**Hand-over after the visit to the can filler**

They fill 12-litre jerrycans and stack them by hand. They want a four-axis palletizing robot on its own pedestal, with a gripper that takes three cans in a row. They run the line and pay for every repair, so their fitters must be able to change a motor without taking the arm down. We expect to sell 200 a year. It is a mid-priced machine: price counts, but a stopped line costs them more.

- Can: 200 wide, 240 deep, 320 mm high, 12.5 kg. Three stand side by side.
- Load on the tool face: 180 kg, gripper included. Heavier grippers will follow, so the face must be ISO 9409-1-200-6-M12.
- Rows are set down 1.7 to 2.8 m from the turning axis, from a pallet deck at 150 mm to a stack 1.8 m high, with 0.2 m of lift above it. The infeed lies in the same band.
- Rows on the pallet: at most 20 mm apart, placed within 2 mm, cans level within 1°.
- Six rows a minute, a quarter turn from infeed to pallet, two shifts. Pallets may stand anywhere round it, so it must cover the full circle.
- Floor space for the fixed part: 1.8 x 2.1 m. The floor takes 3 t there.
- Supply: 400 V three-phase, air at 6 bar. If either fails, neither arm nor row may drop.
- If the control fails, the turn must be stopped mechanically, at full load and speed.
- Damp hall, spilled product, wiped down but not hosed.

Cabinet, fences and conveyors are quoted separately.

We have our own machining, welding and sheet-metal shops and an assembly hall. Outside we can call on foundries, forges, moulders of plastic and rubber, extruders, gear cutters, spring makers, heat treaters, platers and electrical suppliers.

The designer's answer:

## What the stack asks of the arm

The cans stand 590 mm under the tool face. The wrist pivot lies 280 mm above that face and 200 mm behind its centre. At 2.8 m, with the top row lifted, the pivot is therefore 2,550 mm above the floor and 2,080 mm ahead of the shoulder.

I put the shoulder 520 mm out and 800 mm above the base, with links of 1,250 and 1,200 mm. With the elbow kept 20° from straight, shoulder to wrist is 2,413 mm at most, so the reach is 520 + 2,413 + 200 = 3,133 mm.

With the base on the floor, the top far corner would need √(2,080² + 1,750²) = 2,718 mm, which is too far. An 860 mm pedestal brings it to 2,262 mm.

## Main choices

| Question | Taken | Alternative | Why it loses |
|---|---|---|---|
| Shoulder's weight | Spring balancer | Motor alone | Needs about 9,000 N m; the drive is rated 5,700 |
| | | Counterweight | 5,600 N m at 0.8 m is 714 kg, and adds 457 kg m² to a busy axis |
| Level cans | Two parallelograms | Motor at the wrist pivot | Another 23 kg servo and reducer at the tip, and a fault could tip the row |
| Elbow drive | On the elbow | In the turret, with a rod | Saves 92 kg x 9.81 x 1.25 m = 1,130 N m, which the balancer can carry, but adds a third linkage |
| Pedestal | Welded tube | Concrete block | 1.3 x 1.5 x 0.86 m weighs 4 t |
| Grip | Clamp and fork | Clamp alone | At 1 g upwards the row pulls 736 N; friction of 0.3 on two faces at 1,000 N holds 600 N |

## Torque, axis by axis

The three large axes share one servo: 35 N m continuous, 102 N m for seconds. I allow 80% efficiency.

- **Waist.** Gears of 28 and 116 teeth and a 37.34:1 hollow reducer give 155:1 and 4,300 N m. The loaded arm and its drive hold 8.6 kJ at 120°/s, so their inertia is 2 x 8,600 / 2.094² = 3,920 kg m². A quarter turn in 2 s takes 1.57 rad/s², or 6,160 N m of the 12,200 peak, of which the drive is set to give 6,500. Two turns in each 10 s give 6,160 x √0.4 = 3,900 N m RMS.
- **Shoulder.** At full reach the payload asks 180 x 9.81 x 2.41 = 4,260 N m. With the links it is about 9,000. The balancer pulls about 33 kN there on a 170 mm lever and takes off 5,600. Over the whole range about 4,200 N m remain at worst. With 5,200 N m of acceleration for 40% of the time, the RMS is √(4,200² + 0.4 x 5,200²) = 5,330 of 5,700 N m.
- **Elbow.** The payload asks 180 x 9.81 x 1.2 = 2,120 N m, with the links about 3,100. The reducer limits the axis to 4,900 continuously.
- **Flange.** 7.2 N m x 81 x 0.8 = 467 N m turns the gripper.

The waist reducer's two angular contact bearings, 145 mm apart, also carry the tilting moment of about 12 kN m. Its supplier must confirm that load.

## Levelling links and their dead centres

The rear parallelogram runs from a bracket on the turret to a lattice plate at the elbow, the front one from that plate to the wrist. All pivots run on paired tapered roller bearings, set by lock nuts.

The front links would fold flat with the forearm at -132° and 48°. Control therefore keeps it between -113° and 31°, and a safety switch cuts the drives half a degree outside.

## Stopping a full turn

A fixed stop would block part of the full circle. A swinging pawl lets the turret's dog pass to either side, then meets a buffer on a soft steel cup. The cup is meant to fold at 180 kN over 48 mm: 8.6 kJ. It is renewed after a blow. If a failed control keeps driving, 12,200 N m over the 14° of the stop add up to 3 kJ. That is too much for the cup, and its 180 kN would break the upper arm: the stop needs less force over a longer way, along which the drive adds more than these 3 kJ.

## Gripper against the finished row

The far plate is fixed. Only its 8 mm sheet and 5 mm liner stand between two rows; its cylinder and flange lie above the neighbouring cans. The near plate opens 40 mm away from the stack, and the fork withdraws 160 mm on the same side.

The eight tines end 24 mm past the cans' middle. An outer can's centre lies over a single tine, which may carry all of it. At 1 g upwards that is 245 N, 173 mm from the upright root of 36 x 6 mm: 196 MPa. S355 doesn't yield at that, but two 8-hour shifts bring 5,760 lifts a day: fatigue at the bend has to be worked out, and the tines made thicker if they fall short.

## Pieces and processes at 200 a year

This volume pays for patterns and core boxes, but not for metal dies.

| Pieces | Material | Process | What it asks |
|---|---|---|---|
| Pedestal | S235 | Sawn tube and laser-cut plate, welded | Seat plate milled flat after welding |
| Base, turret, rod bracket, lattice plate | Ductile iron | Sand casting, machining | 1.5° draft, 4 mm stock on faces |
| Upper arm, forearm, wrist, motor mount | A356 | Cored sand casting, machining | Openings that carry the cores; washers under carrier screws |
| Levelling rods | S355 tube, cast steel eyes | Welded, then bored | Turned spigots |
| Balancer | S355, C45 rod, acetal mandrel, spring steel | Honed tube, turning, coiling; inner spring shot-peened | Rear cap that can be opened in a press |
| Pins | 42CrMo4; trunnions C45 | Turning, grinding | Stepped seats |
| Waist gears | 16MnCr5 | Hobbing, case-hardening | Seats ground true to the teeth |
| Gripper | 6061 frame, S355 plates and fork | Laser, milling, folding | 18 and 14 mm bend radii |
| Connector box | DC01 | Laser, turret press, folding | Gasketed lid |
| Plates, liners | 304, NBR | Laser, die-cutting | Plain outlines |

Servos, reducers, bearings, seals, rails, cylinders, valves and connectors are bought.

## Cables through a turning waist

Cables rise through a 118 mm guard tube. Half a metre of harness takes ±180°, so its motor cores lie loose in a screened sleeve, with signals in a separate bundle. Three harnesses part at the turret and on the forearm, so the arm's or the tool's is changed alone. The base's is laid before the robot is bolted down, and is harder to replace.

## Assembly and service

1. Weld and machine the pedestal.
2. Build waist, base and base harness upside down, then bolt them to the pedestal.
3. Add the waist motor, shoulder reducer, upper arm and shoulder motor.
4. Close the balancer in a press. Hang it with the arm near upright and the springs held by two jacking screws.
5. Add forearm, wrist, links and gripper, then the remaining harnesses.

Each motor leaves along its own axis with its gear, after two plugs and four screws. Its brake leaves with it, so the forearm must first be propped or slung near the wrist. At the shoulder that is not enough: without payload the balancer lifts with 5,600 N m against 9,000 - 4,260 = 4,740. Two M16 jacking screws, 300 mm long, must therefore come with the robot; the model has their threads, but doesn't list them yet. Turned in until they meet the balancer's piston, they keep the springs from moving the arm. With the arm at its lowest, the springs press with 38 kN on 244 mm of free screw: 19 kN each, where an M12 would buckle at 16 kN and an M16 at about 55. Nothing lifts the forearm, so at the elbow the prop is enough.

## Check against the brief

| Target | Verdict |
|---|---|
| 180 kg | To be tested; torque has only 7% in hand at the shoulder, and the waist needs 6,160 of 6,500 N m, both on estimates to be reworked with weighed parts; waist bearings and upper arm have yet to prove the load |
| 1.7 to 2.8 m, deck to 1.8 m stack | Met at all four corners: wrist pivot 1,170 to 2,262 mm from the shoulder, of 2,413, with the forearm between -97° and 0°; reach 3,133 mm |
| Full circle | Met: ±180° |
| Six rows a minute, two shifts | To be tested; the two turns leave 6 s for lifting and gripping |
| 20 mm between rows | To be tested; sheet and liner take 13 mm, and the other 7 must hold the placing errors of both rows and the plate's tilt |
| Within 2 mm | To be tested; 0.24 mm of gear play gives 0.14 mm at full reach, but the waist reducer's own play, at the usual 1 arcminute, adds 0.9 mm; the other axes and the arm's give are still to be added |
| Level within 1° | To be tested; estimated tilt up to 0.5° at the forearm's ends, plus 0.25° from the balancer's pull |
| 1.8 x 2.1 m | Met: 1.54 x 1.88 m |
| 3 t | Met on an estimate of 2,170 kg with cans |
| Tool face; 400 V and 6 bar | Met: six M12 on 200 mm, 400 V servos, valves set to 4 bar; the tool face centres by its 125 mm recess, not by its rim |
| Three cans in a row | Met: 600 mm row, 680 mm plates |
| Loss of power or air | To be tested; spring brakes, detented valves and check valves hold. The shoulder's brake must hold 4,200 / 203.5 = 21 N m |
| Mechanical stop of the turn | Not met: the cup takes 8.6 of 11.6 kJ, and the upper arm would break; a softer stop is still to be made and tested |
| Damp hall | To be tested; seals, gaskets and drains are fitted |
| Motor change in place | Met, with the forearm propped or slung and the balancer held by its two screws, which are still to be listed |
| Mid price | Not costed; needs suppliers' prices before release |

Trade-offs, and what stays open:

- Buffers at shoulder, elbow and wrist stop an overrun at teaching speed, not at full speed. The drives need safety-rated monitoring of angle and speed, which cuts them in time for the brakes to stop the arm before its buffers; how early, at each speed, has to be worked out. A fixed switch that early would trip in normal work.
- The upper arm's port rims are estimated at ±56 MPa with 9,000 N m at the waist, where the casting bears about ±60. The quarter turn needs 6,160 N m, but the drive can give 12,200. First castings are X-rayed and load-tested. The waist drive is therefore set to 6,500 N m at most: ±40 MPa. The stop is still reckoned with 12,200, as the setting may fail with the control. The pawl's stop gives 180 kN x cos 30° x 0.33 m = 51 kN m, some 320 MPa where A356 breaks near 230, hence the softer stop.
- The inner balancer spring is shot-peened, as it would not last without. The outer one isn't, though it bears about 640 MPa against the inner's 710 with the arm at its lowest. The spring maker must reckon the life of both, and peen the outer too if it needs it.
- The hose loop at the flange bends tightly and is a wearing part. How long it lasts is open; if it would stop the line between services, it needs a wider loop.
- Control alone keeps the gripper off the turret when the arm is folded back.

The model that follows does not have the softer stop yet. Stop, monitoring and suppliers' prices hold up its release.

design.py (build123d, millimetres) builds the pieces and their assembly, and ends with product, the parts list, where each made piece names the folder of its shop programs. Its other words: bodies: what moves as one, the first standing still; joins: how the copies of a body hold; joints: a tree, each at 0 in the pose drawn; stops: copies that meet at the end of a range; loops: pins that close a linkage; couples: gears, screws, belts and cables; followers: pushed along until they touch; springs: their two ends; order: each copy with the way it comes from, and how far; show: about six seconds of the product at work; stands: false if it is held, hung or bolted down; mounted: what a wall, door or bench holds; pushed: stays until it is moved on; yearly: how many are made in a year; spec: the ratings, loads, sizes and flows of such a product; drives: what moves each axis; tools: tool points with their payload; harnesses: wires and cables with their ends, holds and runs, cut to length. Part 1 of 6:

FILE: design.py
"""Four-axis palletizing robot, 180 kg, on a welded pedestal, with a gripper for a row of jerrycans."""

from collections import namedtuple
from functools import cache
from math import acos, asin, atan2, cos, degrees, hypot, pi, radians, sin, tan

from build123d import *


# ---------------------------------------------------------------- axes and pose
# Links lie in the xz plane with their axes along y. The motors' side (-y) is "near", the rods' side "far".
PEDESTAL_HEIGHT = 860
SHOULDER = (520, 800)  # from the middle of the base's face
UPPER_ARM = 1250
FOREARM = 1200
FLANGE = (200, -280)  # tool face, from the wrist pivot
REAR_LEVER = (-690, 370)  # short side of the rear parallelogram
FRONT_LEVER = (245, 270)  # short side of the front parallelogram
ROD_ANCHOR = (SHOULDER[0] + REAR_LEVER[0], SHOULDER[1] + REAR_LEVER[1])
WAIST_ANGLE, ARM_ANGLE, FOREARM_ANGLE = 4, 50, -58
WAIST_RANGE = (-180, 180)
ARM_RANGE = (-5, 139)  # from the horizontal
ELBOW_RANGE = (-160, -20)  # from the stretched arm
FOREARM_RANGE = (-113, 31)  # from the horizontal; the front parallelogram would fold flat at -132 and 48
FLANGE_RANGE = (-360, 360)

# ---------------------------------------------------------------- shop practice
DRAFT = tan(radians(1.5))
STOCK = 4  # on the machined faces of castings
LEAD_IN = 0.8
EDGE_BREAK = 0.4  # on the cut edges that a hand meets
FLANK_MILL = 20  # the end mill that cuts upright seats with its side
DRILL_POINT = 0.3  # its length, in diameters
TOOLING = 9  # holes by which a casting is screwed to its fixture
SLIP = 0.06  # comes off a spigot
PRESS = 0.04  # goes on a ground shank, and comes off the bore for a bearing's outer ring
PIN_PRESS = 0.07  # goes on the stub in the upper arm; half of it is left in warm aluminium
ROD_PRESS = 0.08  # goes on a rod's pin; 37 MPa of grip are left in the warm wrist, more than the rod's 9 kN take off an edge
PIN_FIT = 0.02  # g6: comes off a ground pin, which is pushed through its lug and bearings by hand
RAMP = (1.1, 3)  # 20 degrees, at the mouth of a bore that an O-ring enters
GAUGE_PIN = 8  # goes through two reamed holes when an axis stands where it is mastered
PITCH = {3: 0.5, 4: 0.7, 5: 0.8, 6: 1, 8: 1.25, 10: 1.5, 12: 1.75, 16: 2, 20: 2.5}
CLEAR = {3: 3.4, 4: 4.5, 5: 5.5, 6: 6.6, 8: 9, 10: 11, 12: 13.5, 16: 17.5, 20: 22}

# Machined features. Each lies on a plane whose normal points out of the metal.
Facing = namedtuple("Facing", "plane d open height", defaults=(0, STOCK + 1))  # round face; open: the hole in it
Flat = namedtuple("Flat", "plane length width height", defaults=(STOCK + 1,))
Flank = namedtuple("Flank", "plane length start end")  # side-milled seat; the cutter points along its plane's y, from start to end
Seat = namedtuple("Seat", "plane d depth open mouth", defaults=(0, (LEAD_IN, LEAD_IN)))  # bore; mouth: width and depth of its lead-in
Recess = namedtuple("Recess", "plane d width")  # groove in a bore, under its plane
Rim = namedtuple("Rim", "plane d side arc", defaults=(1, (0, 360)))  # the broken edge of a boss (side 1) or an opening (-1); arc: from and to which angle
Spots = namedtuple("Spots", "plane points d height")  # spot faces and counterbores, by their floor
Holes = namedtuple("Holes", "plane points d depth reamed pointed", defaults=(False, False))  # pointed: it ends in the drill's cone
Threads = namedtuple("Threads", "plane points d depth drilled fine", defaults=(0, 0))  # fine: the pitch, if not coarse
MIDDLE = [(0, 0)]


def near(y, x=0, z=0):
    return Plane((x, y, z), (1, 0, 0), (0, -1, 0))


def far(y, x=0, z=0):
    return Plane((x, y, z), (1, 0, 0), (0, 1, 0))


def up(z, x=0, y=0):
    return Plane((x, y, z), (1, 0, 0), (0, 0, 1))


def down(z, x=0, y=0):
    return Plane((x, y, z), (1, 0, 0), (0, 0, -1))


def spun(plane, angle):
    return Plane(plane.location * Rot(0, 0, angle))


def polar(r, angle, about=(0, 0)):
    return about[0] + r * cos(radians(angle)), about[1] + r * sin(radians(angle))


def ring(d, count, start=0):
    return [polar(d / 2, start + 360 * k / count) for k in range(count)]


def pair(span):
    return [(-span / 2, 0), (span / 2, 0)]


def four(length, width):
    return [(i * length / 2, j * width / 2) for i, j in ((-1, -1), (1, -1), (1, 1), (-1, 1))]


def row(step, count):
    return [step * (k - (count - 1) / 2) for k in range(count)]


def oblong(x0, x1, y0, y1, r):
    """The corner circles of a rounded rectangle."""
    return [(x0 + r, y0 + r, r), (x1 - r, y0 + r, r), (x1 - r, y1 - r, r), (x0 + r, y1 - r, r)]


def within(points, inset, r):
    """The corner circles of a convex polygon whose sides are moved in by inset."""
    circles = []
    for k, point in enumerate(points):
        a, b = ((Vector(other) - Vector(point)).normalized() for other in (points[k - 1], points[(k + 1) % len(points)]))
        centre = Vector(point) + (a + b) * ((inset + r) / a.cross(b).length)
        circles.append((centre.X, centre.Y, r))
    return circles


# ---------------------------------------------------------------- bought units
Motor = namedtuple("Motor", "square flange body cap cap_length spigot circle screw shaft shaft_length key end_screw socket socket_at bearing stator brake encoder")
BIG_MOTOR = Motor(200, 20, 355, 115, 80, 180, 215, 12, 38, 58, (10, 8, 40), 12, 46, 235, (40, 80, 18), (170, 173), (150, 60), (58, 40))  # IEC FF215 flange
WRIST_MOTOR = Motor(130, 12, 185, 100, 45, 110, 145, 8, 22, 40, (6, 6, 25), 6, 28, 140, (25, 52, 15), (110, 80), (96, 28), (58, 30))  # 130 mm servo flange
SPIGOT_LENGTH = 4
SOCKET_LENGTH = 30
BRAKE_DISC = 6
HUB_GAP = 8  # from a motor's face to its gear's hub

Reducer = namedtuple("Reducer", "flange pilot circle count screw rear thick length carrier out_circle out_count out_screw")
WAIST_REDUCER = Reducer(570, 500, 535, 24, 12, 12, 45, 167, 400, 340, 16, 16)
SHOULDER_REDUCER = Reducer(395, 350, 372, 24, 12, 55, 28, 70, 290, 190, 18, 16)
ELBOW_REDUCER = Reducer(325, 284, 304, 24, 12, 50, 24, 66, 256, 210, 18, 16)
WRIST_REDUCER = Reducer(190, 160, 175, 12, 8, 42, 18, 62, 130, 95, 8, 10)
CARRIER_PROUD = 10
CARRIER_RECESS = 6
MAIN_BEARING = (10, 16)  # section of a reducer's two angular contact bearings
GREASE_GAP = 3  # behind a reducer
CARRIER_WASHER = (17, 30, 3)  # ISO 7089, hardened, under the screws that bear on aluminium
O_RING_CORD, O_RING_GROOVE = 3, (4.2, 2.4)
THIN_CORD, THIN_GROOVE = 2, (2.8, 1.55)  # on the guard tube and the motor mount

Input = namedtuple("Input", "hub tip length seal")  # a reducer's input gear, and the outside of its seal
BIG_INPUT = Input(55, 36, 100, 80)
WRIST_INPUT = Input(35, 20, 66, 52)
BONDED_SEALS = {12: (12.7, 19, 1.5), 6: (6.7, 11, 1)}  # under the screw that runs through an input gear
SEAL_WIDTH = 10
SEAL_DEPTH = 20  # from a motor's face to the floor of its seal's seat

# A pin in a lug carries an eye on two tapered roller bearings. The seal's track is smaller than the land, and passes the lug untouched.
Pivot = namedtuple("Pivot", "journal outer width track land head lug between nut nut_height pitch")
ROD_PIVOT = Pivot(40, 68, 19, 48, 52, 60, 45, 6, 58, 9, 1.5)  # bearings 32008, nut KM8
PLATE_PIVOT = Pivot(70, 110, 25, 80, 85, 100, 173, 16, 92, 12, 2)  # bearings 32014, nut KM14
WRIST_PIVOT = Pivot(50, 80, 20, 58, 62, 96, 42, 56, 70, 11, 1.5)  # bearings 32010, nut KM10
PIN_HEAD = 6
EYE_GAP = 3
END_COVER = 8
KEEPER_WASHER, KEEPER_SCREW = (24, 2), 8  # ISO 7093
PIN_WASHER, PIN_SCREW = (18, 1.6), 6  # ISO 7093

Clamp = namedtuple("Clamp", "bore length height span screw")  # DIN 3015-1, groups 5, 3 and 2
CLAMP_SIZES = {"Conduit": Clamp(38, 71, 58, 52, 60), "Line": Clamp(20, 50, 36, 33, 40), "Hose": Clamp(16, 42, 33, 26, 35)}
WIDE_CLAMP, TWIN_CLAMP = Clamp(15, 53, 27, 29, 35), Clamp(6, 36, 27, 20, 35)  # twin clamps, DIN 3015-3; their span is that of the two bores
TRUNK_CLAMP, LEAD_CLAMP = WIDE_CLAMP._replace(bore=18), TWIN_CLAMP._replace(bore=12)  # the drives' leads lie in one bore and the signals in the other
CLAMP_WIDTH, CLAMP_PAD, CLAMP_BOSS, CLAMP_THREAD = 30, (76, 38), 80, 10
Buffer = namedtuple("Buffer", "d height stud stud_length")
BUFFER, WRIST_BUFFER = Buffer(56, 35, 12, 16), Buffer(40, 14, 10, 16)
PLUG_D, PLUG_PITCH, PLUG_LENGTH = 10, 1, 8  # DIN 906 taper plug


def from_behind(holes):
    """The same through holes, entered at their other end."""
    return holes._replace(plane=Plane(holes.plane.location * Pos(0, 0, -holes.depth) * Rot(180, 0, 0)), points=[(x, -y) for x, y in holes.points])


def clamp_threads(plane, kind="Conduit"):
    return Threads(plane, pair(CLAMP_SIZES[kind].span), 6, CLAMP_THREAD + 2)


def twin_thread(plane):
    return Threads(plane, MIDDLE, 6, CLAMP_THREAD + 2)


def grease_ports(plane, points, drilled):
    return Threads(plane, points, PLUG_D, PLUG_LENGTH + 4, drilled, PLUG_PITCH)


def earth_thread(plane):
    return Threads(plane, MIDDLE, 6, 14)


def keeper_thread(plane, pivot, angle):
    return Threads(plane, [polar(pivot.head / 2 + KEEPER_SCREW, angle)], KEEPER_SCREW, 19)


def pin_threads(plane):
    """Two washers lie over the head of a rod's pin, which is pressed into its lug."""
    return Threads(plane, ring(ROD_PIVOT.head + 2 * PIN_SCREW, 2, 90), PIN_SCREW, 16)


def keeper_recess(keeper):
    return Spots(keeper.plane.offset(-KEEPER_WASHER[1]), keeper.points, KEEPER_WASHER[0] + 1, KEEPER_WASHER[1] + 1)


def keeper_step(pivot):
    """The keeper's washer lies in this round step of a pin's head, so that the pin neither slides nor turns."""
    return Facing(down(KEEPER_WASHER[1], pivot.head / 2 + KEEPER_SCREW), KEEPER_WASHER[0] + 0.2, 0, KEEPER_WASHER[1] + 1)


def buffer_thread(plane, buffer=BUFFER):
    return Threads(plane, MIDDLE, buffer.stud, buffer.stud_length + 3)


def gauge_hole(plane, depth, at=(0, 0), pointed=False):
    return Holes(plane, [at], GAUGE_PIN, depth, True, pointed)


def pin_seat(plane, pivot):
    """A lug's bore, with the recess for the pin's head."""
    cored = pivot.land - 2 * STOCK
    return [Seat(plane, pivot.head + 1, PIN_HEAD, cored), Seat(plane.offset(-PIN_HEAD), pivot.land, pivot.lug - PIN_HEAD + 0.5, cored)]


def eye_mouth(pivot):
    """From an eye's face to its bearing: room for the nut and the cover."""
    return pivot.nut_height + END_COVER + 3


def eye_length(pivot):
    return 2 * (eye_mouth(pivot) + pivot.width) + pivot.between


def eye_shoulder(pivot):
    return pivot.outer - 8


def bearing_seat(plane, pivot, mouth, boss):
    return [Facing(plane, boss, eye_shoulder(pivot)), Seat(plane, pivot.outer - PRESS, mouth + pivot.width, eye_shoulder(pivot))]


def motor_threads(plane, motor):
    return Threads(plane, ring(motor.circle, 4, 45), motor.screw, 2 * motor.screw - 1)


def motor_seat(plane, motor, gear):
    """The register of a motor, the seat of its gear's seal, and its threads."""
    register = SPIGOT_LENGTH + 1
    return [Seat(plane, motor.spigot, register, gear.hub + 6), Seat(plane.offset(-register), gear.seal, SEAL_DEPTH - register, gear.hub + 6), motor_threads(plane, motor)]


def case_points(reducer):
    return ring(reducer.circle, reducer.count, 180 / reducer.count)


def carrier_points(reducer):
    return ring(reducer.out_circle, reducer.out_count, 180 / reducer.out_count)


def case_seat(plane, reducer):
    return [Seat(plane, reducer.pilot, reducer.rear + GREASE_GAP, reducer.pilot - 2 * STOCK, RAMP), Threads(plane, case_points(reducer), reducer.screw, 2 * reducer.screw + 3)]


def output_bearing(reducer):
    """From a reducer's flange to the main bearing at its output."""
    return reducer.length - CARRIER_PROUD - MAIN_BEARING[1] - 4


def case_port(reducer):
    """The grease port beyond the cycloid discs: what is pumped between it and the motor's side flushes the whole reducer"""
    outward = (1, 0, 0) if reducer is WAIST_REDUCER else (0, 1, 0)
    mouth = Plane((0, 0, output_bearing(reducer) - 6), (0, 0, 1), outward).offset(reducer.pilot / 2 - 1)
    return grease_ports(mouth, MIDDLE, (reducer.pilot - reducer.carrier) / 2)


def carrier_holes(plane, reducer, wall):
    return [Spots(plane, carrier_points(reducer), 2 * reducer.out_screw, STOCK + 1), Holes(plane, carrier_points(reducer), CLEAR[reducer.out_screw], wall)]


# ---------------------------------------------------------------- pedestal
FRAME_WIDTH, FRAME_DEPTH = 1300, 1500
TUBE, TUBE_CORNER = 150, 8
TUBE_WALL = 5
TUBE_VENT = Holes(down(-TUBE / 2), MIDDLE, 8, TUBE_WALL)
PLATE = 20
TOP_OVERHANG = 25
SEAT, SEAT_STOCK = 5, 3  # the plate under the base, which is milled flat after welding
SEAT_WINDOW, SEAT_ISLAND = 400, 430  # its middle is left as rolled
TABLE_HEIGHT = PEDESTAL_HEIGHT - SEAT
LEG_LENGTH = TABLE_HEIGHT - 2 * PLATE
SHORT_RAIL, LONG_RAIL = FRAME_WIDTH - 2 * TUBE, FRAME_DEPTH - 2 * TUBE
BEAM_SPAN = 280  # two more long rails under the robot
TABLE_DRAIN, TABLE_DRAINS = 22, [(0, y) for y in row(280, 3)]  # between those rails; they empty the room under the base
FOOT_LENGTH, FOOT_WIDTH, FOOT_CHAMFER, FOOT_Y = 1540, 370, 60, 755
ANCHOR_HOLE, ANCHORS = 24, [(-720, 90), (-580, -135), (0, -135), (580, -135), (720, 90)]

# ---------------------------------------------------------------- base
BASE_ACROSS, BASE_FLAT, BASE_FOOT = 950, 500, 32
BASE_OUTLINE = [polar(hypot(BASE_ACROSS, BASE_FLAT) / 2, quarter + side * degrees(atan2(BASE_FLAT, BASE_ACROSS))) for quarter in (0, 90, 180, 270) for side in (-1, 1)]
BASE_SHELF = [(-592, -420), (-380, -420), (-380, 420), (-592, 420)]
BASE_BOLTS = [polar(440, quarter + angle) for quarter in (0, 90, 180, 270) for angle in (34, 56)]
BASE_CONE = [(392, BASE_FOOT - 2), (364, 38), (346, 54), (335, 80), (312, 200), (302, 256), (292, 268)]
BASE_COLLAR = [(304, 174), (302, 200), (292, 252), (282, 260)]  # its inside
BASE_WALL, FOOT_RELIEF = 9, 20
RIM_RELIEF = (-420, -365, 285, 326, 10)  # cores out the knot where the rims of foot and shelf meet
BASE_DECK, DECK_THICK, DECK_BORE = 170, 34, 200
DRUM_FACE, DRUM_RADIUS = BASE_DECK + WAIST_REDUCER.length, 295
TUNNEL_END, TUNNEL_WIDTH, TUNNEL_HEIGHT = -405, 300, 220
TUNNEL_ROOM = (220, 128)
NEAR_PAD, FAR_PAD, STOP_LUG = (-172, 172, 206), (13, 170, 135), (-175, -40, 222)  # from x, to x, height
PAD_FACE, PAD_ROOT = 468, BASE_FOOT - 6
NAMEPLATE, DATA_PLATE = (310, 160, 1), (130, 76, 1)
NAMEPLATE_BREAK = 0.2  # on its cut edges
RATING_Z = (BASE_FOOT + NEAR_PAD[2]) / 2
RATING_FACE = Plane((0, (RATING_Z - PAD_ROOT) * DRAFT - PAD_FACE, RATING_Z), (1, 0, 0), (0, -1, DRAFT))
RIVET, RIVET_HEAD = (4, 8), (7, 2.4)  # round head grooved pin, ISO 8746
RIVET_HOLES = Holes(RATING_FACE, [(x, y) for x in row(NAMEPLATE[0] - 18, 2) for y in row(NAMEPLATE[1] / 2 - 9, 3)], RIVET[0], BASE_WALL + 5)
INDEX_BLOCK = (44, 342, 228)  # stands under the dog at waist zero: width, out to y, height
BASE_HOLES = Holes(up(BASE_FOOT - 2), BASE_BOLTS, CLEAR[20], BASE_FOOT - 2)
BASE_DOWELS = Holes(up(BASE_FOOT), [polar(440, -15), polar(440, 15)], 16, BASE_FOOT, True)
BASE_WASHER, BASE_NUT = (21, 37, 3), (20, 30, 18)  # ISO 7089, hardened, and ISO 4032, class 12, under the table

# The waist's stop: a pawl stands in a V of the base, and the turret's dog throws it from one buffer to the other, which leaves 2 degrees beyond each end of the range.
# Each buffer stands on a soft steel cup, right behind the place that the dog strikes. The cup folds at 180 kN over 48 mm, and so takes the 8.6 kJ of the loaded arm and its drive at full speed within 14 degrees.
PAWL_Z, PAWL_Y, PAWL_LENGTH, PAWL_WIDTH, PAWL_THICK, PAWL_SWING = 100, 322, 185, 50, 25, 30
PAWL_SEAT, PAWL_PLAY, PAWL_WALL = (216, 385, 210), 1, 14  # half width, out to y, height
PAWL_PIN, PAWL_SUNK = (20, 75), 1  # the pin ends under the washer of its keeper
PAWL_STOCK = 3  # on the keeper's seat
PAWL_FACE = far(PAWL_SEAT[1] - 4.5, 0, PAWL_Z)
PAWL_HOLE = Holes(PAWL_FACE.offset(PAWL_STOCK), MIDDLE, PAWL_PIN[0], PAWL_STOCK + PAWL_SUNK + PAWL_PIN[1] + 1, True)
PAWL_KEEPER = Threads(PAWL_FACE.offset(KEEPER_WASHER[1]), [polar(PAWL_PIN[0] / 2 + KEEPER_SCREW, 240)], KEEPER_SCREW, 19)
PAWL_FLANK = Flank(far(PAWL_FACE.origin.Y, PAWL_KEEPER.points[0][0], PAWL_Z), KEEPER_WASHER[0], PAWL_Z - PAWL_SEAT[2], -3)  # milled under the keeper's washer
PAWL_ROOM = PAWL_WIDTH / 2 + 6  # round the pin
PAWL_DRAIN = Holes(far(PAWL_SEAT[1] - 1, 0, PAWL_Z - PAWL_ROOM + 4.8), MIDDLE, 9, PAWL_SEAT[1] - PAWL_Y - PAWL_THICK)
PAWL_EYE = Holes(up(PAWL_THICK), MIDDLE, PAWL_PIN[0] + 0.25, PAWL_THICK)
CUP_D, CUP_WALL, CUP_HEIGHT, CUP_FLOOR, CUP_ARM, CUP_ROOM = 50, 4, 75, 6, 144, 66  # its arm counts from the pawl's pin; the folds need the room
WAIST_BUFFER, BUFFER_PLATE = (CUP_D, 16), 3
CUP_SEATS = [
    Plane((side * x, PAWL_Y + PAWL_THICK / 2, z), (0, 1, 0), (-side * cos(radians(PAWL_SWING)), 0, sin(radians(PAWL_SWING))))
    for side in (-1, 1) for x, z in [polar(PAWL_WIDTH / 2 + WAIST_BUFFER[1] + CUP_HEIGHT, -PAWL_SWING, polar(CUP_ARM, 90 - PAWL_SWING, (0, PAWL_Z)))]]
CUP_THREADS = [Threads(seat, MIDDLE, 6, 18) for seat in CUP_SEATS]
WAIST_GAUGE_Z = 252

# ---------------------------------------------------------------- connector box
# Tray and hood are seal-welded into one box. A lid laps over the window in its top, on a gasket that runs all round.
BOX_REAR, BOX_FRONT, BOX_LENGTH, BOX_HEIGHT, BOX_SHEET = -586, -411, 780, 180, 2
BOX_MIDDLE, BOX_DEPTH = (BOX_REAR + BOX_FRONT) / 2, BOX_FRONT - BOX_REAR
HOOD_FOOT = 26
HOOD_RIB, HOOD_RIBS = (92, 4, 3), [100 + z for z in row(26, 3)]  # pressed into its near end, and closed: length, width and depth; heights
HOOD_RIM = 26  # round the window
LID_LIP, LID_PLAY = 16, 0.5
LID_GASKET, LID_GAP = 5, 3.5  # foam, squeezed until the lid sits on the heads of the rivet nuts
LID_POINTS = [(x, y) for x in row(BOX_DEPTH - 24, 2) for y in row(187, 5)]
RIVET_NUT = (9, 13, 22)  # M6 with a closed end: its hole
GASKET = 9  # foam, squeezed by a third against the cable tunnel
SHELF = BASE_FOOT - FOOT_RELIEF
HOOD_THREADS = Threads(up(BASE_FOOT, BOX_MIDDLE), four(110, BOX_LENGTH + 36), 6, 13)
TRUNK_PAD = up(BASE_FOOT, BOX_FRONT - 44)
SOCKET_Z = 108
Connector = namedtuple("Connector", "size span gland poles")  # rectangular, EN 175301-801: the housing's size and the span of its screws
CONNECTORS = {"Power": Connector("24B", 130, 40, 32), "Signal": Connector("10B", 83, 25, 42), "Arm": Connector("16B", 103, 32, 46)}
SOCKET_YS, SOCKET_ROWS, SOCKET_WIDTH = (-300, 300), 32, 43
CLINCH_NUT = (5.4, 7.9, 2)  # M4: its hole, its body and that body's height
AIR_UNION_Y, AIR_UNION_Z, AIR_UNION_D = -350, 175, 16
BOARD_SIZE, BOARD_HOLES, BOARD_AT, STANDOFF = (70, 100, 1.6), four(60, 90), (-475, 250), 10
STANDOFF_D = 4.2
HOLDER_PEGS = [(-23.25, 36), (23.25, 24)]  # the cell holder's
EARTH_AT, EARTH_WASHER = (-500, -150), (6.4, 11, 0.7)  # DIN 6798

BASE_CUTS = [
    Flat(down(0, -58), 1080, BASE_ACROSS + 10),
    *carrier_holes(down(BASE_DECK - DECK_THICK), WAIST_REDUCER, DECK_THICK + STOCK),
    Facing(up(BASE_DECK), WAIST_REDUCER.carrier + 20, DECK_BORE - 2 * STOCK),
    Seat(up(BASE_DECK), DECK_BORE, CARRIER_PROUD + 2, DECK_BORE - 2 * STOCK),
    Spots(BASE_HOLES.plane, BASE_BOLTS, 40, 4), from_behind(BASE_HOLES), from_behind(BASE_DOWELS), PAWL_FLANK,
]
EARTH_THREAD = Threads(up(BASE_FOOT, *EARTH_AT), MIDDLE, 6, SHELF, SHELF)
TRUNK_THREADS = twin_thread(TRUNK_PAD)._replace(drilled=SHELF)
BASE_DRAINS = Holes(up(BASE_DECK - 6), ring(500, 8, 22.5), 9, 16)
GREASE_WINDOW = Holes(Plane((314, 0, DRUM_FACE - case_port(WAIST_REDUCER).plane.origin.Z), (0, 1, 0), (1, 0, 0)), MIDDLE, 22, 18)  # the reducer's port stands behind it at waist zero
BASE_JIG = [HOOD_THREADS, TRUNK_THREADS, EARTH_THREAD, PAWL_KEEPER, PAWL_DRAIN, *CUP_THREADS, RIVET_HOLES, GREASE_WINDOW, gauge_hole(near(-304, 0, WAIST_GAUGE_Z), 18)]
TOP_CUTS, SEAT_HOLES = ([BASE_HOLES._replace(plane=up(z), depth=thick), BASE_DOWELS._replace(plane=up(z), depth=thick + 1)] for z, thick in ((PLATE, PLATE), (0, SEAT)))
TOP_CUTS.append(Holes(up(PLATE), TABLE_DRAINS, TABLE_DRAIN, PLATE))
SEAT_TOOLING = Holes(up(SEAT_STOCK), four(SEAT_ISLAND - 50, SEAT_ISLAND - 50), TOOLING, SEAT + SEAT_STOCK)
SEAT_CUTS = [
    *[Flat(up(0, -58, side * (SEAT_ISLAND + 270) / 2), 1080, 270, SEAT_STOCK) for side in (-1, 1)],
    *[Flat(spun(up(0, side * (SEAT_ISLAND + width) / 2), 90), SEAT_ISLAND + 10, width, SEAT_STOCK) for side, width in ((-1, 390), (1, 270))],
]

# ---------------------------------------------------------------- waist drive
DRUM_TOP = [(DRUM_RADIUS, 410), (291, 419), (282, 423), (0, 450)]
GEAR_ROOM_TOP = 400
MODULE, PINION_TEETH, WHEEL_TEETH, BACKLASH = 2.5, 28, 116, 0.12
GEAR_Z, GEAR_WIDTH, CASE_DEPTH = 365, 25, 0.5
WAIST_MOTOR_Y = -MODULE * (PINION_TEETH + WHEEL_TEETH) / 2
CENTRE_BEARING = (150, 190, 20)  # 61830
CENTRE_SEAT = CENTRE_BEARING[0] + PRESS
CENTRE_SPRING = (179, 189, 3)  # both outer rings slide; this wave spring under the lower one takes up the stack
CENTRE_BORE, CENTRE_PILOT, CENTRE_FLANGE = 138, 170, 232
CENTRE_HOLES = Holes(up(GEAR_WIDTH), ring(212, 6), CLEAR[8], GEAR_WIDTH)
SLEEVE_LENGTH = 75  # the reducer's hollow input gear
GUARD_D, GUARD_BORE, GUARD_FLANGE, GUARD_TOP = 130, 118, (176, 8), 452
GUARD_HOLES = Holes(down(-GUARD_FLANGE[1]), ring(158, 4, 45), CLEAR[6], GUARD_FLANGE[1])
GUARD_SEAL, GUARD_GROOVE = 150, (GUARD_D, 8, THIN_GROOVE)
MOUNT_FOOT, MOUNT_TOP = 448, 572
MOUNT_HEIGHT = MOUNT_TOP - MOUNT_FOOT
MOUNT_FLANGE, MOUNT_NECK, MOUNT_PLATE = (190, 18), 122, (228, 24)
MOUNT_PILOT, MOUNT_NOSE, MOUNT_BORE = (110, 14), (107, 48), 86  # the nose carries the pinion's bearing down to the teeth
MOUNT_GROOVE = (MOUNT_PILOT[0], -7, THIN_GROOVE)
PINION = BIG_INPUT._replace(tip=MODULE * (PINION_TEETH + 2), length=MOUNT_TOP - GEAR_Z + 1)
PINION_BEARING = (60, 95, 18)  # 6012; its outer ring floats, as the motor holds the pinion endwise
PINION_SEAT, PINION_SHOULDER = PINION_BEARING[0] + PRESS / 2, MOUNT_HEIGHT + MOUNT_NOSE[1] - 6
PINION_CLIP, CLIP_GROOVE = (57, 68, 2), 2.15  # DIN 471
PINION_GROOVE = (PINION_BEARING[0], PINION_SHOULDER - PINION_BEARING[2] - CLIP_GROOVE / 2, (CLIP_GROOVE, (PINION_BEARING[0] - PINION_CLIP[0]) / 2))
KEYWAY_END = 3  # from the floor of a gear's bore
KEYWAY_RELIEF = Recess(down(BIG_MOTOR.shaft_length - 2 * KEYWAY_END), 46, 2 * KEYWAY_END)  # the slotting tool runs out in it
SEAL_HOLDER = 104  # goes in with the motor, behind the bearing
HOLDER_GROOVE = (SEAL_HOLDER, 13, THIN_GROOVE)
MOUNT_VENT = Threads(Plane((MOUNT_NECK / 2, 0, MOUNT_HEIGHT - 35), (0, 1, 0), (1, 0, 0)), MIDDLE, PLUG_D, 13, 13, PLUG_PITCH)  # the grease rises to it, past the bearing and up to the seal
MOUNT_POINTS = ring(154, 4, 45)
MOUNT_SEATS = [
    Seat(up(MOUNT_HEIGHT), BIG_MOTOR.spigot, SPIGOT_LENGTH + 1),
    Seat(up(MOUNT_HEIGHT - SPIGOT_LENGTH - 1), SEAL_HOLDER, SEAL_DEPTH - SPIGOT_LENGTH - 1, mouth=RAMP),
    Seat(up(MOUNT_HEIGHT - SEAL_DEPTH), PINION_BEARING[1] + 3, PINION_SHOULDER - PINION_BEARING[2] - 4 - SEAL_DEPTH),
    Seat(up(MOUNT_HEIGHT - PINION_SHOULDER + PINION_BEARING[2] + 4), PINION_BEARING[1], PINION_BEARING[2] + 6),
]
MOUNT_CUTS = [
    Facing(up(MOUNT_HEIGHT), 1.45 * MOUNT_PLATE[0], MOUNT_BORE),
    Threads(up(MOUNT_HEIGHT), ring(BIG_MOTOR.circle, 4, 45), BIG_MOTOR.screw, MOUNT_PLATE[1], MOUNT_PLATE[1]),
    Spots(up(MOUNT_FLANGE[1] - 2), MOUNT_POINTS, 18, MOUNT_HEIGHT - MOUNT_FLANGE[1]),
    Holes(down(0), MOUNT_POINTS, CLEAR[10], MOUNT_FLANGE[1]),
]

# ---------------------------------------------------------------- turret
TRUNNION = (-378, 822)
BALANCER_Y = 155
CHEEK_GAP, TRUNNION_FACE = 147, 205  # each from the balancer's middle
TRUNNION_FLANGE, TRUNNION_CROWN, TRUNNION_CIRCLE = (176, 14), (80, 8), 148
TRUNNION_SHANK, TRUNNION_JOURNAL = 70, 50
WALL_NEAR, WALL_FAR = -60, BALANCER_Y - CHEEK_GAP
CHEEK_NEAR, CHEEK_FAR = BALANCER_Y + CHEEK_GAP, 340
WALL_OUTLINE = [(-238, 420, 12), (262, 364, 12), (630, 624, 12), (*SHOULDER, 204), (348, 1008, -40), (255, 950, 62), (150, 980, -40), (*TRUNNION, 116)]
CHEEK_OUTLINE = [(-225, 385, 20), (0, 385, 20), (-130, 915, 20), (*TRUNNION, 112)]
CHEEK_SHELF = oblong(-240, 14, 368, 428, 14)
ARCH = [(-75, 470, 26), (125, 470, 26), (85, 700, 40), (-60, 700, 40)]
WALL_WINDOWS = [ARCH, [(178, 768, 26), (228, 752, 30), (256, 770, 24)], [(340, 505, 14), (445, 580, 10), (332, 645, 14)], [(255, 965, 22)]]
WALL_POCKETS = [
    [(-305, 625, 14), (-140, 625, 14), (-140, 780, 14), (-240, 780, 14), (*TRUNNION, -128), (-350, 682, 12)],
    oblong(-262, -126, 838, 892, 14),
    [(215, 500, 16), (258, 500, 16), (272, 880, 20), (-80, 875, 16), (-80, 790, 16), (110, 745, -28)],
]
POCKET_DEPTH = 20
WEB = 14
BACK_POCKET = [(-222, 470, 12), (-138, 470, 12), (-138, 546, 12), (-270, 546, 12)]
CHEEK_POCKET = [(-222, 470, 14), (-52, 470, 14), (-150, 878, 14), (-250, 878, 14), (*TRUNNION, -100), (-372, 698, 12)]
TRUNNION_RELIEF = [(50, -1), (52, 22), (57, 27), (83, 27), (88, 22), (90, -1)]  # a ring in the back of each boss
RING_RADIUS, RING_NEAR, RING_RECESS = 212, -106, 178
LIFTING_EAR, EAR_HOLE, EAR_NEAR = polar(250, 98, SHOULDER), 22, -40
EAR_SHAPE = [*[(LIFTING_EAR[0] + x, LIFTING_EAR[1] + 20, 8) for x in (16, -16)], *[(*polar(RING_RADIUS - 14, angle, SHOULDER), 8) for angle in (108, 88)]]
SHOULDER_MOTOR_Y, SHOULDER_CASE_Y = -90, 12
NOSE, NOSE_NEAR, NOSE_FAR = [(272, 362, 11), (700, 665, 11)], -80, 70
NOSE_RIB = [(298, 400, 13), (302, 720, 13)]
DRUM_LUGS = Threads(near(-272, 0, 384), pair(320), 20, 24)
DRUM_LUG_RADIUS = 36
DOG = [(-32, 252, 14), (32, 252, 14), (75, 310, -24), (70, 365, 24), (66, 384, 24), (-66, 384, 24), (-70, 365, 24), (-75, 310, -24)]  # meets the pawl of the waist's stop
DOG_Y, DOG_ROOT = (-308, -356), oblong(-84, 84, DRUM_FACE + 8, 403, 18)
DOG_THREADS = Threads(Plane(Rot(0, 0, 52) * near(-DRUM_RADIUS - 3, 0, 368).location), pair(36), 10, 18)  # blanked; they take a second dog, which narrows the range
DOG_PAD = (64, 28)
DOG_FLANK = Flank(DOG_THREADS.plane, DOG_PAD[0] + FLANK_MILL, -DOG_PAD[1] / 2 - 2, DOG_PAD[1] / 2 + 2)
BRACKET_FOOT, BRACKET_PAD = 950, (-388, -108, 385)  # height; from x, to x, out to y
BRACKET_POINTS = [(x - 248, 360) for x in row(74, 4)]
BRACKET_DOWELS = [(x - 248, 360) for x in row(148, 2)]
STOP_RADIUS, STOP_BLOCK, STOP_SCREWS = 250, (56, 84, 60), 24
GAUGE_RADIUS, GAUGE_EAR = 232, 17
BUFFER_PAD = (62, 32)
BUFFER_RIB = [(640, 622, 9), (768, 660, 8), (740, 665, 14), (690, 662, 11)]  # under the front buffer
SHOULDER_BUFFERS = [up(696, 756, 38), Plane((276, 38, 907), (0, 1, 0), (cos(radians(51)), 0, sin(radians(51))))]  # met within a degree of the range's ends
TURRET_CLAMPS = [spun(up(530, -205, 150), 90), spun(far(CHEEK_FAR + 26, -130, 560), 90)]
LEAD_PAD = spun(up(470, 150, -120), 45)
PANEL_FOOT, PANEL_X, PANEL_SHEET = up(455, 100, 150), 75, 3  # carries the plug pair between the base's harness and the arm's
PANEL_WIDTH, PANEL_HEIGHT, PANEL_TOE = 130, 135, 15
PANEL_SOCKET, PANEL_UNION = 104, 45  # over its foot
PANEL_SHELL, PANEL_FLANGE = (40, 60), 52  # the closed back of its socket, wide and deep, and the width of that socket's flange
PANEL_THREADS = Threads(PANEL_FOOT, [(0, y) for y in row(100, 2)], 6, 12)
WAIST_PAD = Plane((-TRUNK_CLAMP.height / 2, 0, 620), (0, 1, 0), (1, 0, 0))  # half a metre of the harness hangs from it along the axis
TURRET_EARTH = earth_thread(up(WAIST_PAD.origin.Z + CLAMP_PAD[1] / 2, -66, 20))
MOUNT_PLANE, MOUNT_BOSS = up(MOUNT_FOOT, 0, WAIST_MOTOR_Y), MOUNT_FLANGE[0] + 10
TRUNNION_PLANES = [near(BALANCER_Y - TRUNNION_FACE, *TRUNNION), far(BALANCER_Y + TRUNNION_FACE, *TRUNNION)]
TURRET_PLUGS = [
    grease_ports(near(SHOULDER_MOTOR_Y, *SHOULDER), pair(250), 50),
    grease_ports(up(430), [polar(215, angle) for angle in (20, 80, 165, 215)], 34),
]
SHOULDER_GAUGE = gauge_hole(near(WALL_NEAR, *polar(GAUGE_RADIUS, ARM_RANGE[1], SHOULDER)), WALL_FAR - WALL_NEAR)
TURRET_CUTS = [
    Facing(down(DRUM_FACE), 2 * DRUM_RADIUS + 8, WAIST_REDUCER.pilot - 2 * STOCK), *case_seat(down(DRUM_FACE), WAIST_REDUCER), DOG_FLANK,
    Seat(down(GEAR_ROOM_TOP), CENTRE_BEARING[1], CENTRE_BEARING[2], CENTRE_BORE),
    Seat(down(GEAR_ROOM_TOP + CENTRE_BEARING[2]), CENTRE_BEARING[1] - 16, 2, CENTRE_BORE),
    Seat(down(GEAR_ROOM_TOP + CENTRE_BEARING[2] + 2), GUARD_SEAL, SEAL_WIDTH, CENTRE_BORE),
    Facing(far(SHOULDER_CASE_Y, *SHOULDER), SHOULDER_REDUCER.flange + 5, SHOULDER_REDUCER.pilot - 2 * STOCK), *case_seat(far(SHOULDER_CASE_Y, *SHOULDER), SHOULDER_REDUCER),
    Facing(near(SHOULDER_MOTOR_Y, *SHOULDER), 290, BIG_INPUT.hub + 6), *motor_seat(near(SHOULDER_MOTOR_Y, *SHOULDER), BIG_MOTOR, BIG_INPUT), TURRET_PLUGS[0],
    *[cut for plane in TRUNNION_PLANES for cut in (
        Facing(plane, TRUNNION_FLANGE[0] + 8, TRUNNION_SHANK - 2 * STOCK, 11),
        Seat(plane, TRUNNION_SHANK, TRUNNION_FACE - CHEEK_GAP + 1, TRUNNION_SHANK - 2 * STOCK),
        Threads(plane, ring(TRUNNION_CIRCLE, 4), 8, 18))],
    Facing(MOUNT_PLANE, MOUNT_FLANGE[0] + 20, MOUNT_PILOT[0] - 2 * STOCK), Seat(MOUNT_PLANE, MOUNT_PILOT[0], MOUNT_PILOT[1] + 2, MOUNT_PILOT[0] - 2 * STOCK, RAMP), Threads(MOUNT_PLANE, MOUNT_POINTS, 10, 21),
    Rim(down(DRUM_FACE), 2 * DRUM_RADIUS, arc=(110, 430)), Rim(MOUNT_PLANE, MOUNT_BOSS, arc=(115, 425)),
    Flat(up(BRACKET_FOOT, -248, 343), 290, 100), Threads(up(BRACKET_FOOT), BRACKET_POINTS, 12, 25), Holes(up(BRACKET_FOOT), BRACKET_DOWELS, 10, 16, True),
]
TURRET_TOOLING = Holes(near(WALL_NEAR + POCKET_DEPTH), [(236, 520), (240, 635), (245, 700), (250, 860), (150, 860), (50, 860), (-60, 860), (-60, 805)], TOOLING, WEB + 1)  # for the fixture
NOSE_DIMPLE, NOSE_FLOORS = 20, [up(z, x, 45) for x, z in ((400, 457), (600, 598))]  # cored in the sloping nose, so that the drill starts on a level floor
TURRET_DRAINS = [Holes(up(428), [(-220, 245), (-170, 280)], TOOLING, 61), *[Holes(floor, MIDDLE, TOOLING, 28) for floor in NOSE_FLOORS]]
SPARE_THREADS = Threads(near(WALL_NEAR, -238, 572), [(x, 0) for x in row(44, 4)], 6, 12)  # twin clamps for the user's lines
RIB_THREADS = Threads(near(WALL_NEAR, -185, 809), pair(44), 8, 16)  # for the user's fittings
TURRET_JIG = [
    DRUM_LUGS, SPARE_THREADS, RIB_THREADS, TURRET_PLUGS[1], TURRET_EARTH, *map(buffer_thread, SHOULDER_BUFFERS), gauge_hole(near(DOG_Y[1], 0, WAIST_GAUGE_Z), DOG_Y[0] - DOG_Y[1]), SHOULDER_GAUGE, PANEL_THREADS,
    *map(clamp_threads, TURRET_CLAMPS), twin_thread(LEAD_PAD), twin_thread(WAIST_PAD),
]

# ---------------------------------------------------------------- levelling links
LUG_Y = 200  # near face of the bracket's lug and of the plate's bosses
LUG_FAR = LUG_Y + ROD_PIVOT.lug
BRACKET_LUG = [(-335, 1002, 12), (-132, 1002, 12), (*ROD_ANCHOR, 52), (-205, 1160, 40)]
BRACKET_BODY = [(-372, BRACKET_FOOT + 6, 12), (-126, BRACKET_FOOT + 6, 12), (-136, 1090, 14), (-268, 1090, 14)]
BRACKET_FLANGE, BRACKET_BACK = 28, 335
BRACKET_POCKET = [(-303, 1014, 12), (-148, 1014, 12), (-152, 1074, 12), (-258, 1074, 12)]
BRACKET_KEEPER = pin_threads(near(LUG_Y, *ROD_ANCHOR))
BRACKET_HOLES = Holes(up(BRACKET_FOOT + BRACKET_FLANGE), BRACKET_POINTS, CLEAR[12], BRACKET_FLANGE)
BRACKET_CUTS = [
    Flat(down(BRACKET_FOOT, -248, 315), 300, 150, 7), Spots(BRACKET_HOLES.plane, BRACKET_POINTS, 22, 8), from_behind(BRACKET_HOLES),
    from_behind(Holes(BRACKET_HOLES.plane.offset(4), BRACKET_DOWELS, 10, BRACKET_FLANGE + 4, True)),
    Flat(down(BRACKET_FOOT + 12, -248, LUG_FAR + 3), 300, 28, 19),  # clears the balancer's swing
    Facing(BRACKET_KEEPER.plane, 112, ROD_PIVOT.land - 2 * STOCK), *pin_seat(BRACKET_KEEPER.plane, ROD_PIVOT), BRACKET_KEEPER,
]

LATTICE_NODES = dict(rear=(-690, 360), top=(-240, 305), front=(245, 250), hub=(0, 0), low=(-335, 175), mid=(100, 102))
LATTICE_BAYS = [("rear", "low", "top"), ("low", "hub", "mid", "top"), ("top", "mid", "front")]
LATTICE_OUTSIDE, LATTICE_INSIDE, LATTICE_THICK = 32, 15, 30  # a bar's width to each side of its line
PLATE_HUB, PLATE_BOSS = 76, 54
PLATE_KEEPERS = [pin_threads(near(LUG_Y, *REAR_LEVER)), pin_threads(far(LUG_FAR, *FRONT_LEVER))]
PLATE_CLAMP = up(338, 60, LUG_Y + ROD_PIVOT.lug / 2)
PLATE_TOOLING = Holes(near(LUG_Y), [LATTICE_NODES[node] for node in ("top", "low", "mid")], TOOLING, ROD_PIVOT.lug)  # for the fixture

PLATE_CUTS = [
    Flat(near(LUG_FAR, PLATE_CLAMP.origin.X, PLATE_CLAMP.origin.Z + 10), 100, 20, ROD_PIVOT.lug), clamp_threads(PLATE_CLAMP),
    Flat(near(LUG_FAR + 4, 0, -PLATE_HUB - 8.8), 32, 20, 52),  # where the gate was
    *bearing_seat(near(LUG_Y), PLATE_PIVOT, eye_mouth(PLATE_PIVOT), 2 * PLATE_HUB + 8),
    *bearing_seat(far(LUG_Y + eye_length(PLATE_PIVOT)), PLATE_PIVOT, eye_mouth(PLATE_PIVOT), 2 * PLATE_HUB + 8),
    *[cut for keeper in PLATE_KEEPERS for cut in (Facing(keeper.plane, 2 * PLATE_BOSS + 8, ROD_PIVOT.land - 2 * STOCK), *pin_seat(keeper.plane, ROD_PIVOT), keeper)],
    *[Rim(keeper.plane, 2 * PLATE_BOSS - (LUG_FAR - LUG_Y) * DRAFT) for keeper in PLATE_KEEPERS],
]

ROD_D, EYE_RADIUS, EYE_NECK = 60, 50, 125
ROD_WALL, EYE_SPIGOT, EYE_STOCK, WELD_BEVEL = 5, 25, 3, 3
SPIGOT_D = ROD_D - 2 * ROD_WALL - 0.3  # turned, for the tube's bore as drawn
EYE_END = [(ROD_D / 2 + 1, EYE_NECK - WELD_BEVEL - 1), (ROD_D / 2 - WELD_BEVEL, EYE_NECK), (SPIGOT_D / 2, EYE_NECK), (SPIGOT_D / 2, EYE_NECK + EYE_SPIGOT - 2), (SPIGOT_D / 2 - 2, EYE_NECK + EYE_SPIGOT)]
EYE_CUTS = [cut for plane in (up(eye_length(ROD_PIVOT) / 2), down(-eye_length(ROD_PIVOT) / 2)) for cut in bearing_seat(plane, ROD_PIVOT, eye_mouth(ROD_PIVOT), 2 * EYE_RADIUS + 8)]
EYE_CUTS.append(Flat(spun(up(-17, -EYE_RADIUS - 9), 90), 24, 20, 60))  # where the gate was

# ---------------------------------------------------------------- balancer
BARREL_D, BARREL_REAR, BARREL_FRONT = 245, -405, 375  # from the trunnions
BARREL_WALL = 7.5  # cylinder tube, bought honed
BARREL_BORE = BARREL_D - 2 * BARREL_WALL
CAP_RIM = 14
CAP_SPIGOT = 20
CAP_THREAD, CAP_RELIEF = (234, 2, 26), 4  # the rear cap is screwed in, and would hold the piston with 1.6 MN; its four screws only lock it
VENT_D = 28
CAP_SCREWS = [Plane((*polar(BARREL_D / 2 - 0.4, angle), CAP_SPIGOT / 2), (0, 0, 1), (*polar(1, angle), 0)) for angle in (45, 135, 225, 315)]
BOSS_D, BOSS_ROOT, BOSS_FACE = 90, 110, CHEEK_GAP - 4
TRUNNION_BUSH = (58, 30)  # ISO 4379, lined with PTFE fabric, which needs no grease: 13 MPa of the 140 that it bears
CRANK_RADIUS, CRANK_ANGLE = 170, 85  # the balancer's pin on the upper arm
CRANK = polar(CRANK_RADIUS, CRANK_ANGLE)
CRANK_PIN, CRANK_PIN_HEAD, CRANK_PIN_END = Pivot(40, 62, 28, 0, 46, 55, 0, 0, 0, 0, 0), 90, 92  # bearing GE40
EYE_RING = 22  # the width of its outer ring
EYE_CLIP = (54, 65, 2)  # DIN 472
SPACER_SEAT, EYE_FLOAT = 116, 0.3  # the inner ring stands between a spacer and the pin's shoulder
PISTON_ROD, PISTON_ROD_LENGTH = 50, 1000
PISTON_STUD, PISTON_NUT, NUT_WELL = (36, 2, 63), (55, 36), (80, 16)  # a lock nut draws the piston against the rod's shoulder; the springs load the stud with 15 to 41 MPa
PISTON_D, PISTON_THICK, PISTON_FLATS = 228, 20, 216  # air passes the flats, and a fixture holds them against the nut's torque
SPRING_STEP, SPRING_GUIDE = (156, 8), (107, 10)  # they centre the outer spring and the inner
PISTON_LENGTH = PISTON_THICK + SPRING_STEP[1] + SPRING_GUIDE[1]
WEAR_BAND = (BARREL_BORE - 5, BARREL_BORE - 0.3, 9.7)  # ISO 10766; on it the barrel carries piston and springs, so that the guide ring takes no moment
MANDREL_BORE, MANDREL_LENGTH, MANDREL_NOSE = 51, 450, (4, 15)  # it keeps the inner spring straight within 2 mm, half its gap to the outer
ROD_END_D, ROD_END_WIDTH, ROD_END_NECK, ROD_END_THREAD = 94, 32, 125, (36, 2, 45)
GUIDE_RING, CLAMP_RING, WIPER = (62, 72, 5), (110, 26, 92), (60, 7)  # the clamp ring holds grease round the rod, behind the wiper
Spring = namedtuple("Spring", "wire outer coils free")
OUTER_SPRING, INNER_SPRING = Spring(28, 214, 12.5, 815), Spring(20, 150, 18, 830)  # wound in opposite hands, 14 to 38 kN together
CRANK_AT = polar(CRANK_RADIUS, CRANK_ANGLE + ARM_ANGLE, SHOULDER)
BALANCER_REACH = hypot(CRANK_AT[0] - TRUNNION[0], CRANK_AT[1] - TRUNNION[1])
BALANCER_TILT = degrees(asin((CRANK_AT[1] - TRUNNION[1]) / BALANCER_REACH))
ROD_AT = BALANCER_REACH - ROD_END_NECK - PISTON_ROD_LENGTH
PISTON_AT = ROD_AT + PISTON_STUD[2] - PISTON_LENGTH
SPRING_FITTED = BARREL_FRONT - CAP_SPIGOT - PISTON_AT - PISTON_THICK

# ---------------------------------------------------------------- upper arm
ARM_SIDE = [(0, 0, 200), (345, -512, -400), (985, -722, -600), (UPPER_ARM, 0, 168), (985, 722, -600), (345, 512, -400)]
ARM_ROWS = [(-230, 80, 290), (0, 80, 304), (250, 84, 326), (500, 88, 316), (780, 72, 262), (950, 52, 190), (1090, 31, 130), (1250, 22, 104), (1450, 22, 96)]  # x, near y, far y
ARM_EDGE = 22
ARM_WALL = 14
ARM_CORE_SIDE = [(5, -15, 185), *ARM_SIDE[1:]]  # the hub's room lies low, so that its wall grows to about 40 along the balancer's slot
PORT_WALL = {780: 20, 950: 32, 1090: 34}  # by x: the far wall grows inwards along its two ports, whose rims carry the arm's twist
ARM_CORE_ROWS = [(x, y0, y1 + ARM_WALL - PORT_WALL.get(x, ARM_WALL)) for x, y0, y1 in ARM_ROWS]
ARM_RELIEF, RELIEF_FLOOR = oblong(690, 1030, LUG_Y - 16, 400, 44), 62  # clears the levelling links while a buffer gives
ARM_FACE = SHOULDER_CASE_Y + SHOULDER_REDUCER.length - CARRIER_RECESS
CARRIER_WALL, CARRIER_DISC, HUB_BORE = 31, 380, 125  # the wall on the carrier runs out into the hub's rim
HUB_FACE, HUB_OPENING, HUB_COVER = 322, 246, (284, 3, 266)
CRANK_BOSS, CRANK_SLOT = 44, [(-200, 94, 28), (18, 149, 36), (120, 194, 28), (120, 212, 28), (-200, 212, 28)]
SLOT_WIDTH, SLOT_CORNER = 66, 26
ELBOW_MOTOR_Y, ELBOW_CASE_Y = -130, -42
HEAD_FACE = ELBOW_CASE_Y + ELBOW_REDUCER.length - CARRIER_RECESS
HEAD_RECESS, STUB_BOSS = 138, (80, 66)
CARRIER_BOSS, HUB_BOSS, HEAD_BOSS, STOP_BOSS = 348, 296, 286, 112
STOP_PADS = [near(ARM_FACE, STOP_RADIUS), near(36, UPPER_ARM - STOP_RADIUS)]
STOP_POINTS = [(0, y) for y in row(STOP_SCREWS, 2)]
STOP_ARC = [(*polar(STOP_RADIUS, angle), 24) for angle in (-19, 0, 19)]  # the pad under the shoulder's block follows the turret's ring
STOP_DOWELS, STOP_DOWEL = Holes(down(0), pair(32), 16, 24, True), (60, 37)  # hardened, they take the blow; length, and what of it is in the arm
ARM_CLAMPS = [spun(far(338, 215), 90), spun(far(292, 760), 90)]
CRANK_KEEPER = keeper_thread(far(HUB_FACE, *CRANK), CRANK_PIN, 0)
COVER_THREADS = Threads(far(HUB_FACE), ring(HUB_COVER[2], 6), 6, 12)
ARM_TOOLING = [Holes(plane, [(0, -z), (0, z)], TOOLING, 30) for plane, z in ((near(82, 350), 60), (near(58, 890), 40), (far(332, 350), 60), (far(213, 890), 40))]  # for the fixture
ARM_SPOTS = Spots(ARM_TOOLING[-1].plane, ARM_TOOLING[-1].points, 14, 12)  # the drill starts square on the sloping flank
ARM_CUTS = [
    Facing(near(ARM_FACE), 370, HUB_BORE, 10), Seat(near(ARM_FACE), SHOULDER_REDUCER.carrier, CARRIER_RECESS, HUB_BORE),
    *carrier_holes(far(ARM_FACE + CARRIER_RECESS + CARRIER_WALL), SHOULDER_REDUCER, CARRIER_WALL + 1),
    Facing(near(HEAD_FACE, UPPER_ARM), 310, PLATE_PIVOT.land - 2 * STOCK, 10), Seat(near(HEAD_FACE, UPPER_ARM), ELBOW_REDUCER.carrier, CARRIER_RECESS, PLATE_PIVOT.land - 2 * STOCK),
    *carrier_holes(far(HEAD_FACE + CARRIER_RECESS + CARRIER_WALL, UPPER_ARM), ELBOW_REDUCER, CARRIER_WALL + 1),
    *pin_seat(near(HEAD_FACE + CARRIER_RECESS, UPPER_ARM), PLATE_PIVOT),
    Facing(far(LUG_Y - EYE_GAP, UPPER_ARM), 2 * STUB_BOSS[1] + 8, PLATE_PIVOT.land - 2 * STOCK),
    Facing(far(HUB_FACE), 310, HUB_OPENING, 10), COVER_THREADS,
    Facing(CRANK_KEEPER.plane, 2 * CRANK_BOSS + 40, 0, 10), Seat(CRANK_KEEPER.plane, CRANK_PIN.head + 1, CRANK_PIN_HEAD),
    Seat(CRANK_KEEPER.plane.offset(-CRANK_PIN_HEAD), CRANK_PIN.journal, HUB_FACE - CRANK_PIN_HEAD - CRANK_PIN_END + 2), CRANK_KEEPER, keeper_recess(CRANK_KEEPER),
    Seat(CRANK_KEEPER.plane.offset(-CRANK_PIN_HEAD), CRANK_PIN.land, HUB_FACE - CRANK_PIN_HEAD - SPACER_SEAT),
    *[cut for pad in STOP_PADS for cut in (Facing(pad, 124, 0, 7), Threads(pad, STOP_POINTS, 12, 26), STOP_DOWELS._replace(plane=pad, depth=STOP_DOWEL[1] + 1))],
    *[cut for pad in ARM_CLAMPS for cut in (Facing(pad, 90, 0, 7), Rim(pad, CLAMP_BOSS), clamp_threads(pad))],
    Rim(near(ARM_FACE), CARRIER_BOSS), Rim(near(HEAD_FACE, UPPER_ARM), HEAD_BOSS), Rim(STOP_PADS[0], STOP_BOSS), Rim(STOP_PADS[1], STOP_BOSS, arc=(25, 335)),
    Rim(far(HUB_FACE), HUB_BOSS, arc=(-65, 257)), Rim(far(HUB_FACE), HUB_OPENING, -1), Rim(far(LUG_Y - EYE_GAP, UPPER_ARM), 2 * STUB_BOSS[1]),
]
STOP_CUTS = [
    Spots(up(STOP_BLOCK[2] - 13), STOP_POINTS, 20, 14), Holes(up(STOP_BLOCK[2] - 13), STOP_POINTS, CLEAR[12], STOP_BLOCK[2] - 12),
    *[Threads(plane, MIDDLE, BUFFER.stud, BUFFER.stud_length + 1, BUFFER.stud_length + 4) for plane in (near(-STOP_BLOCK[1] / 2, 0, STOP_BLOCK[2] / 2), far(STOP_BLOCK[1] / 2, 0, STOP_BLOCK[2] / 2))],
    STOP_DOWELS,
    gauge_hole(up(STOP_BLOCK[2]), 16, (GAUGE_RADIUS - STOP_RADIUS, 0)),
]
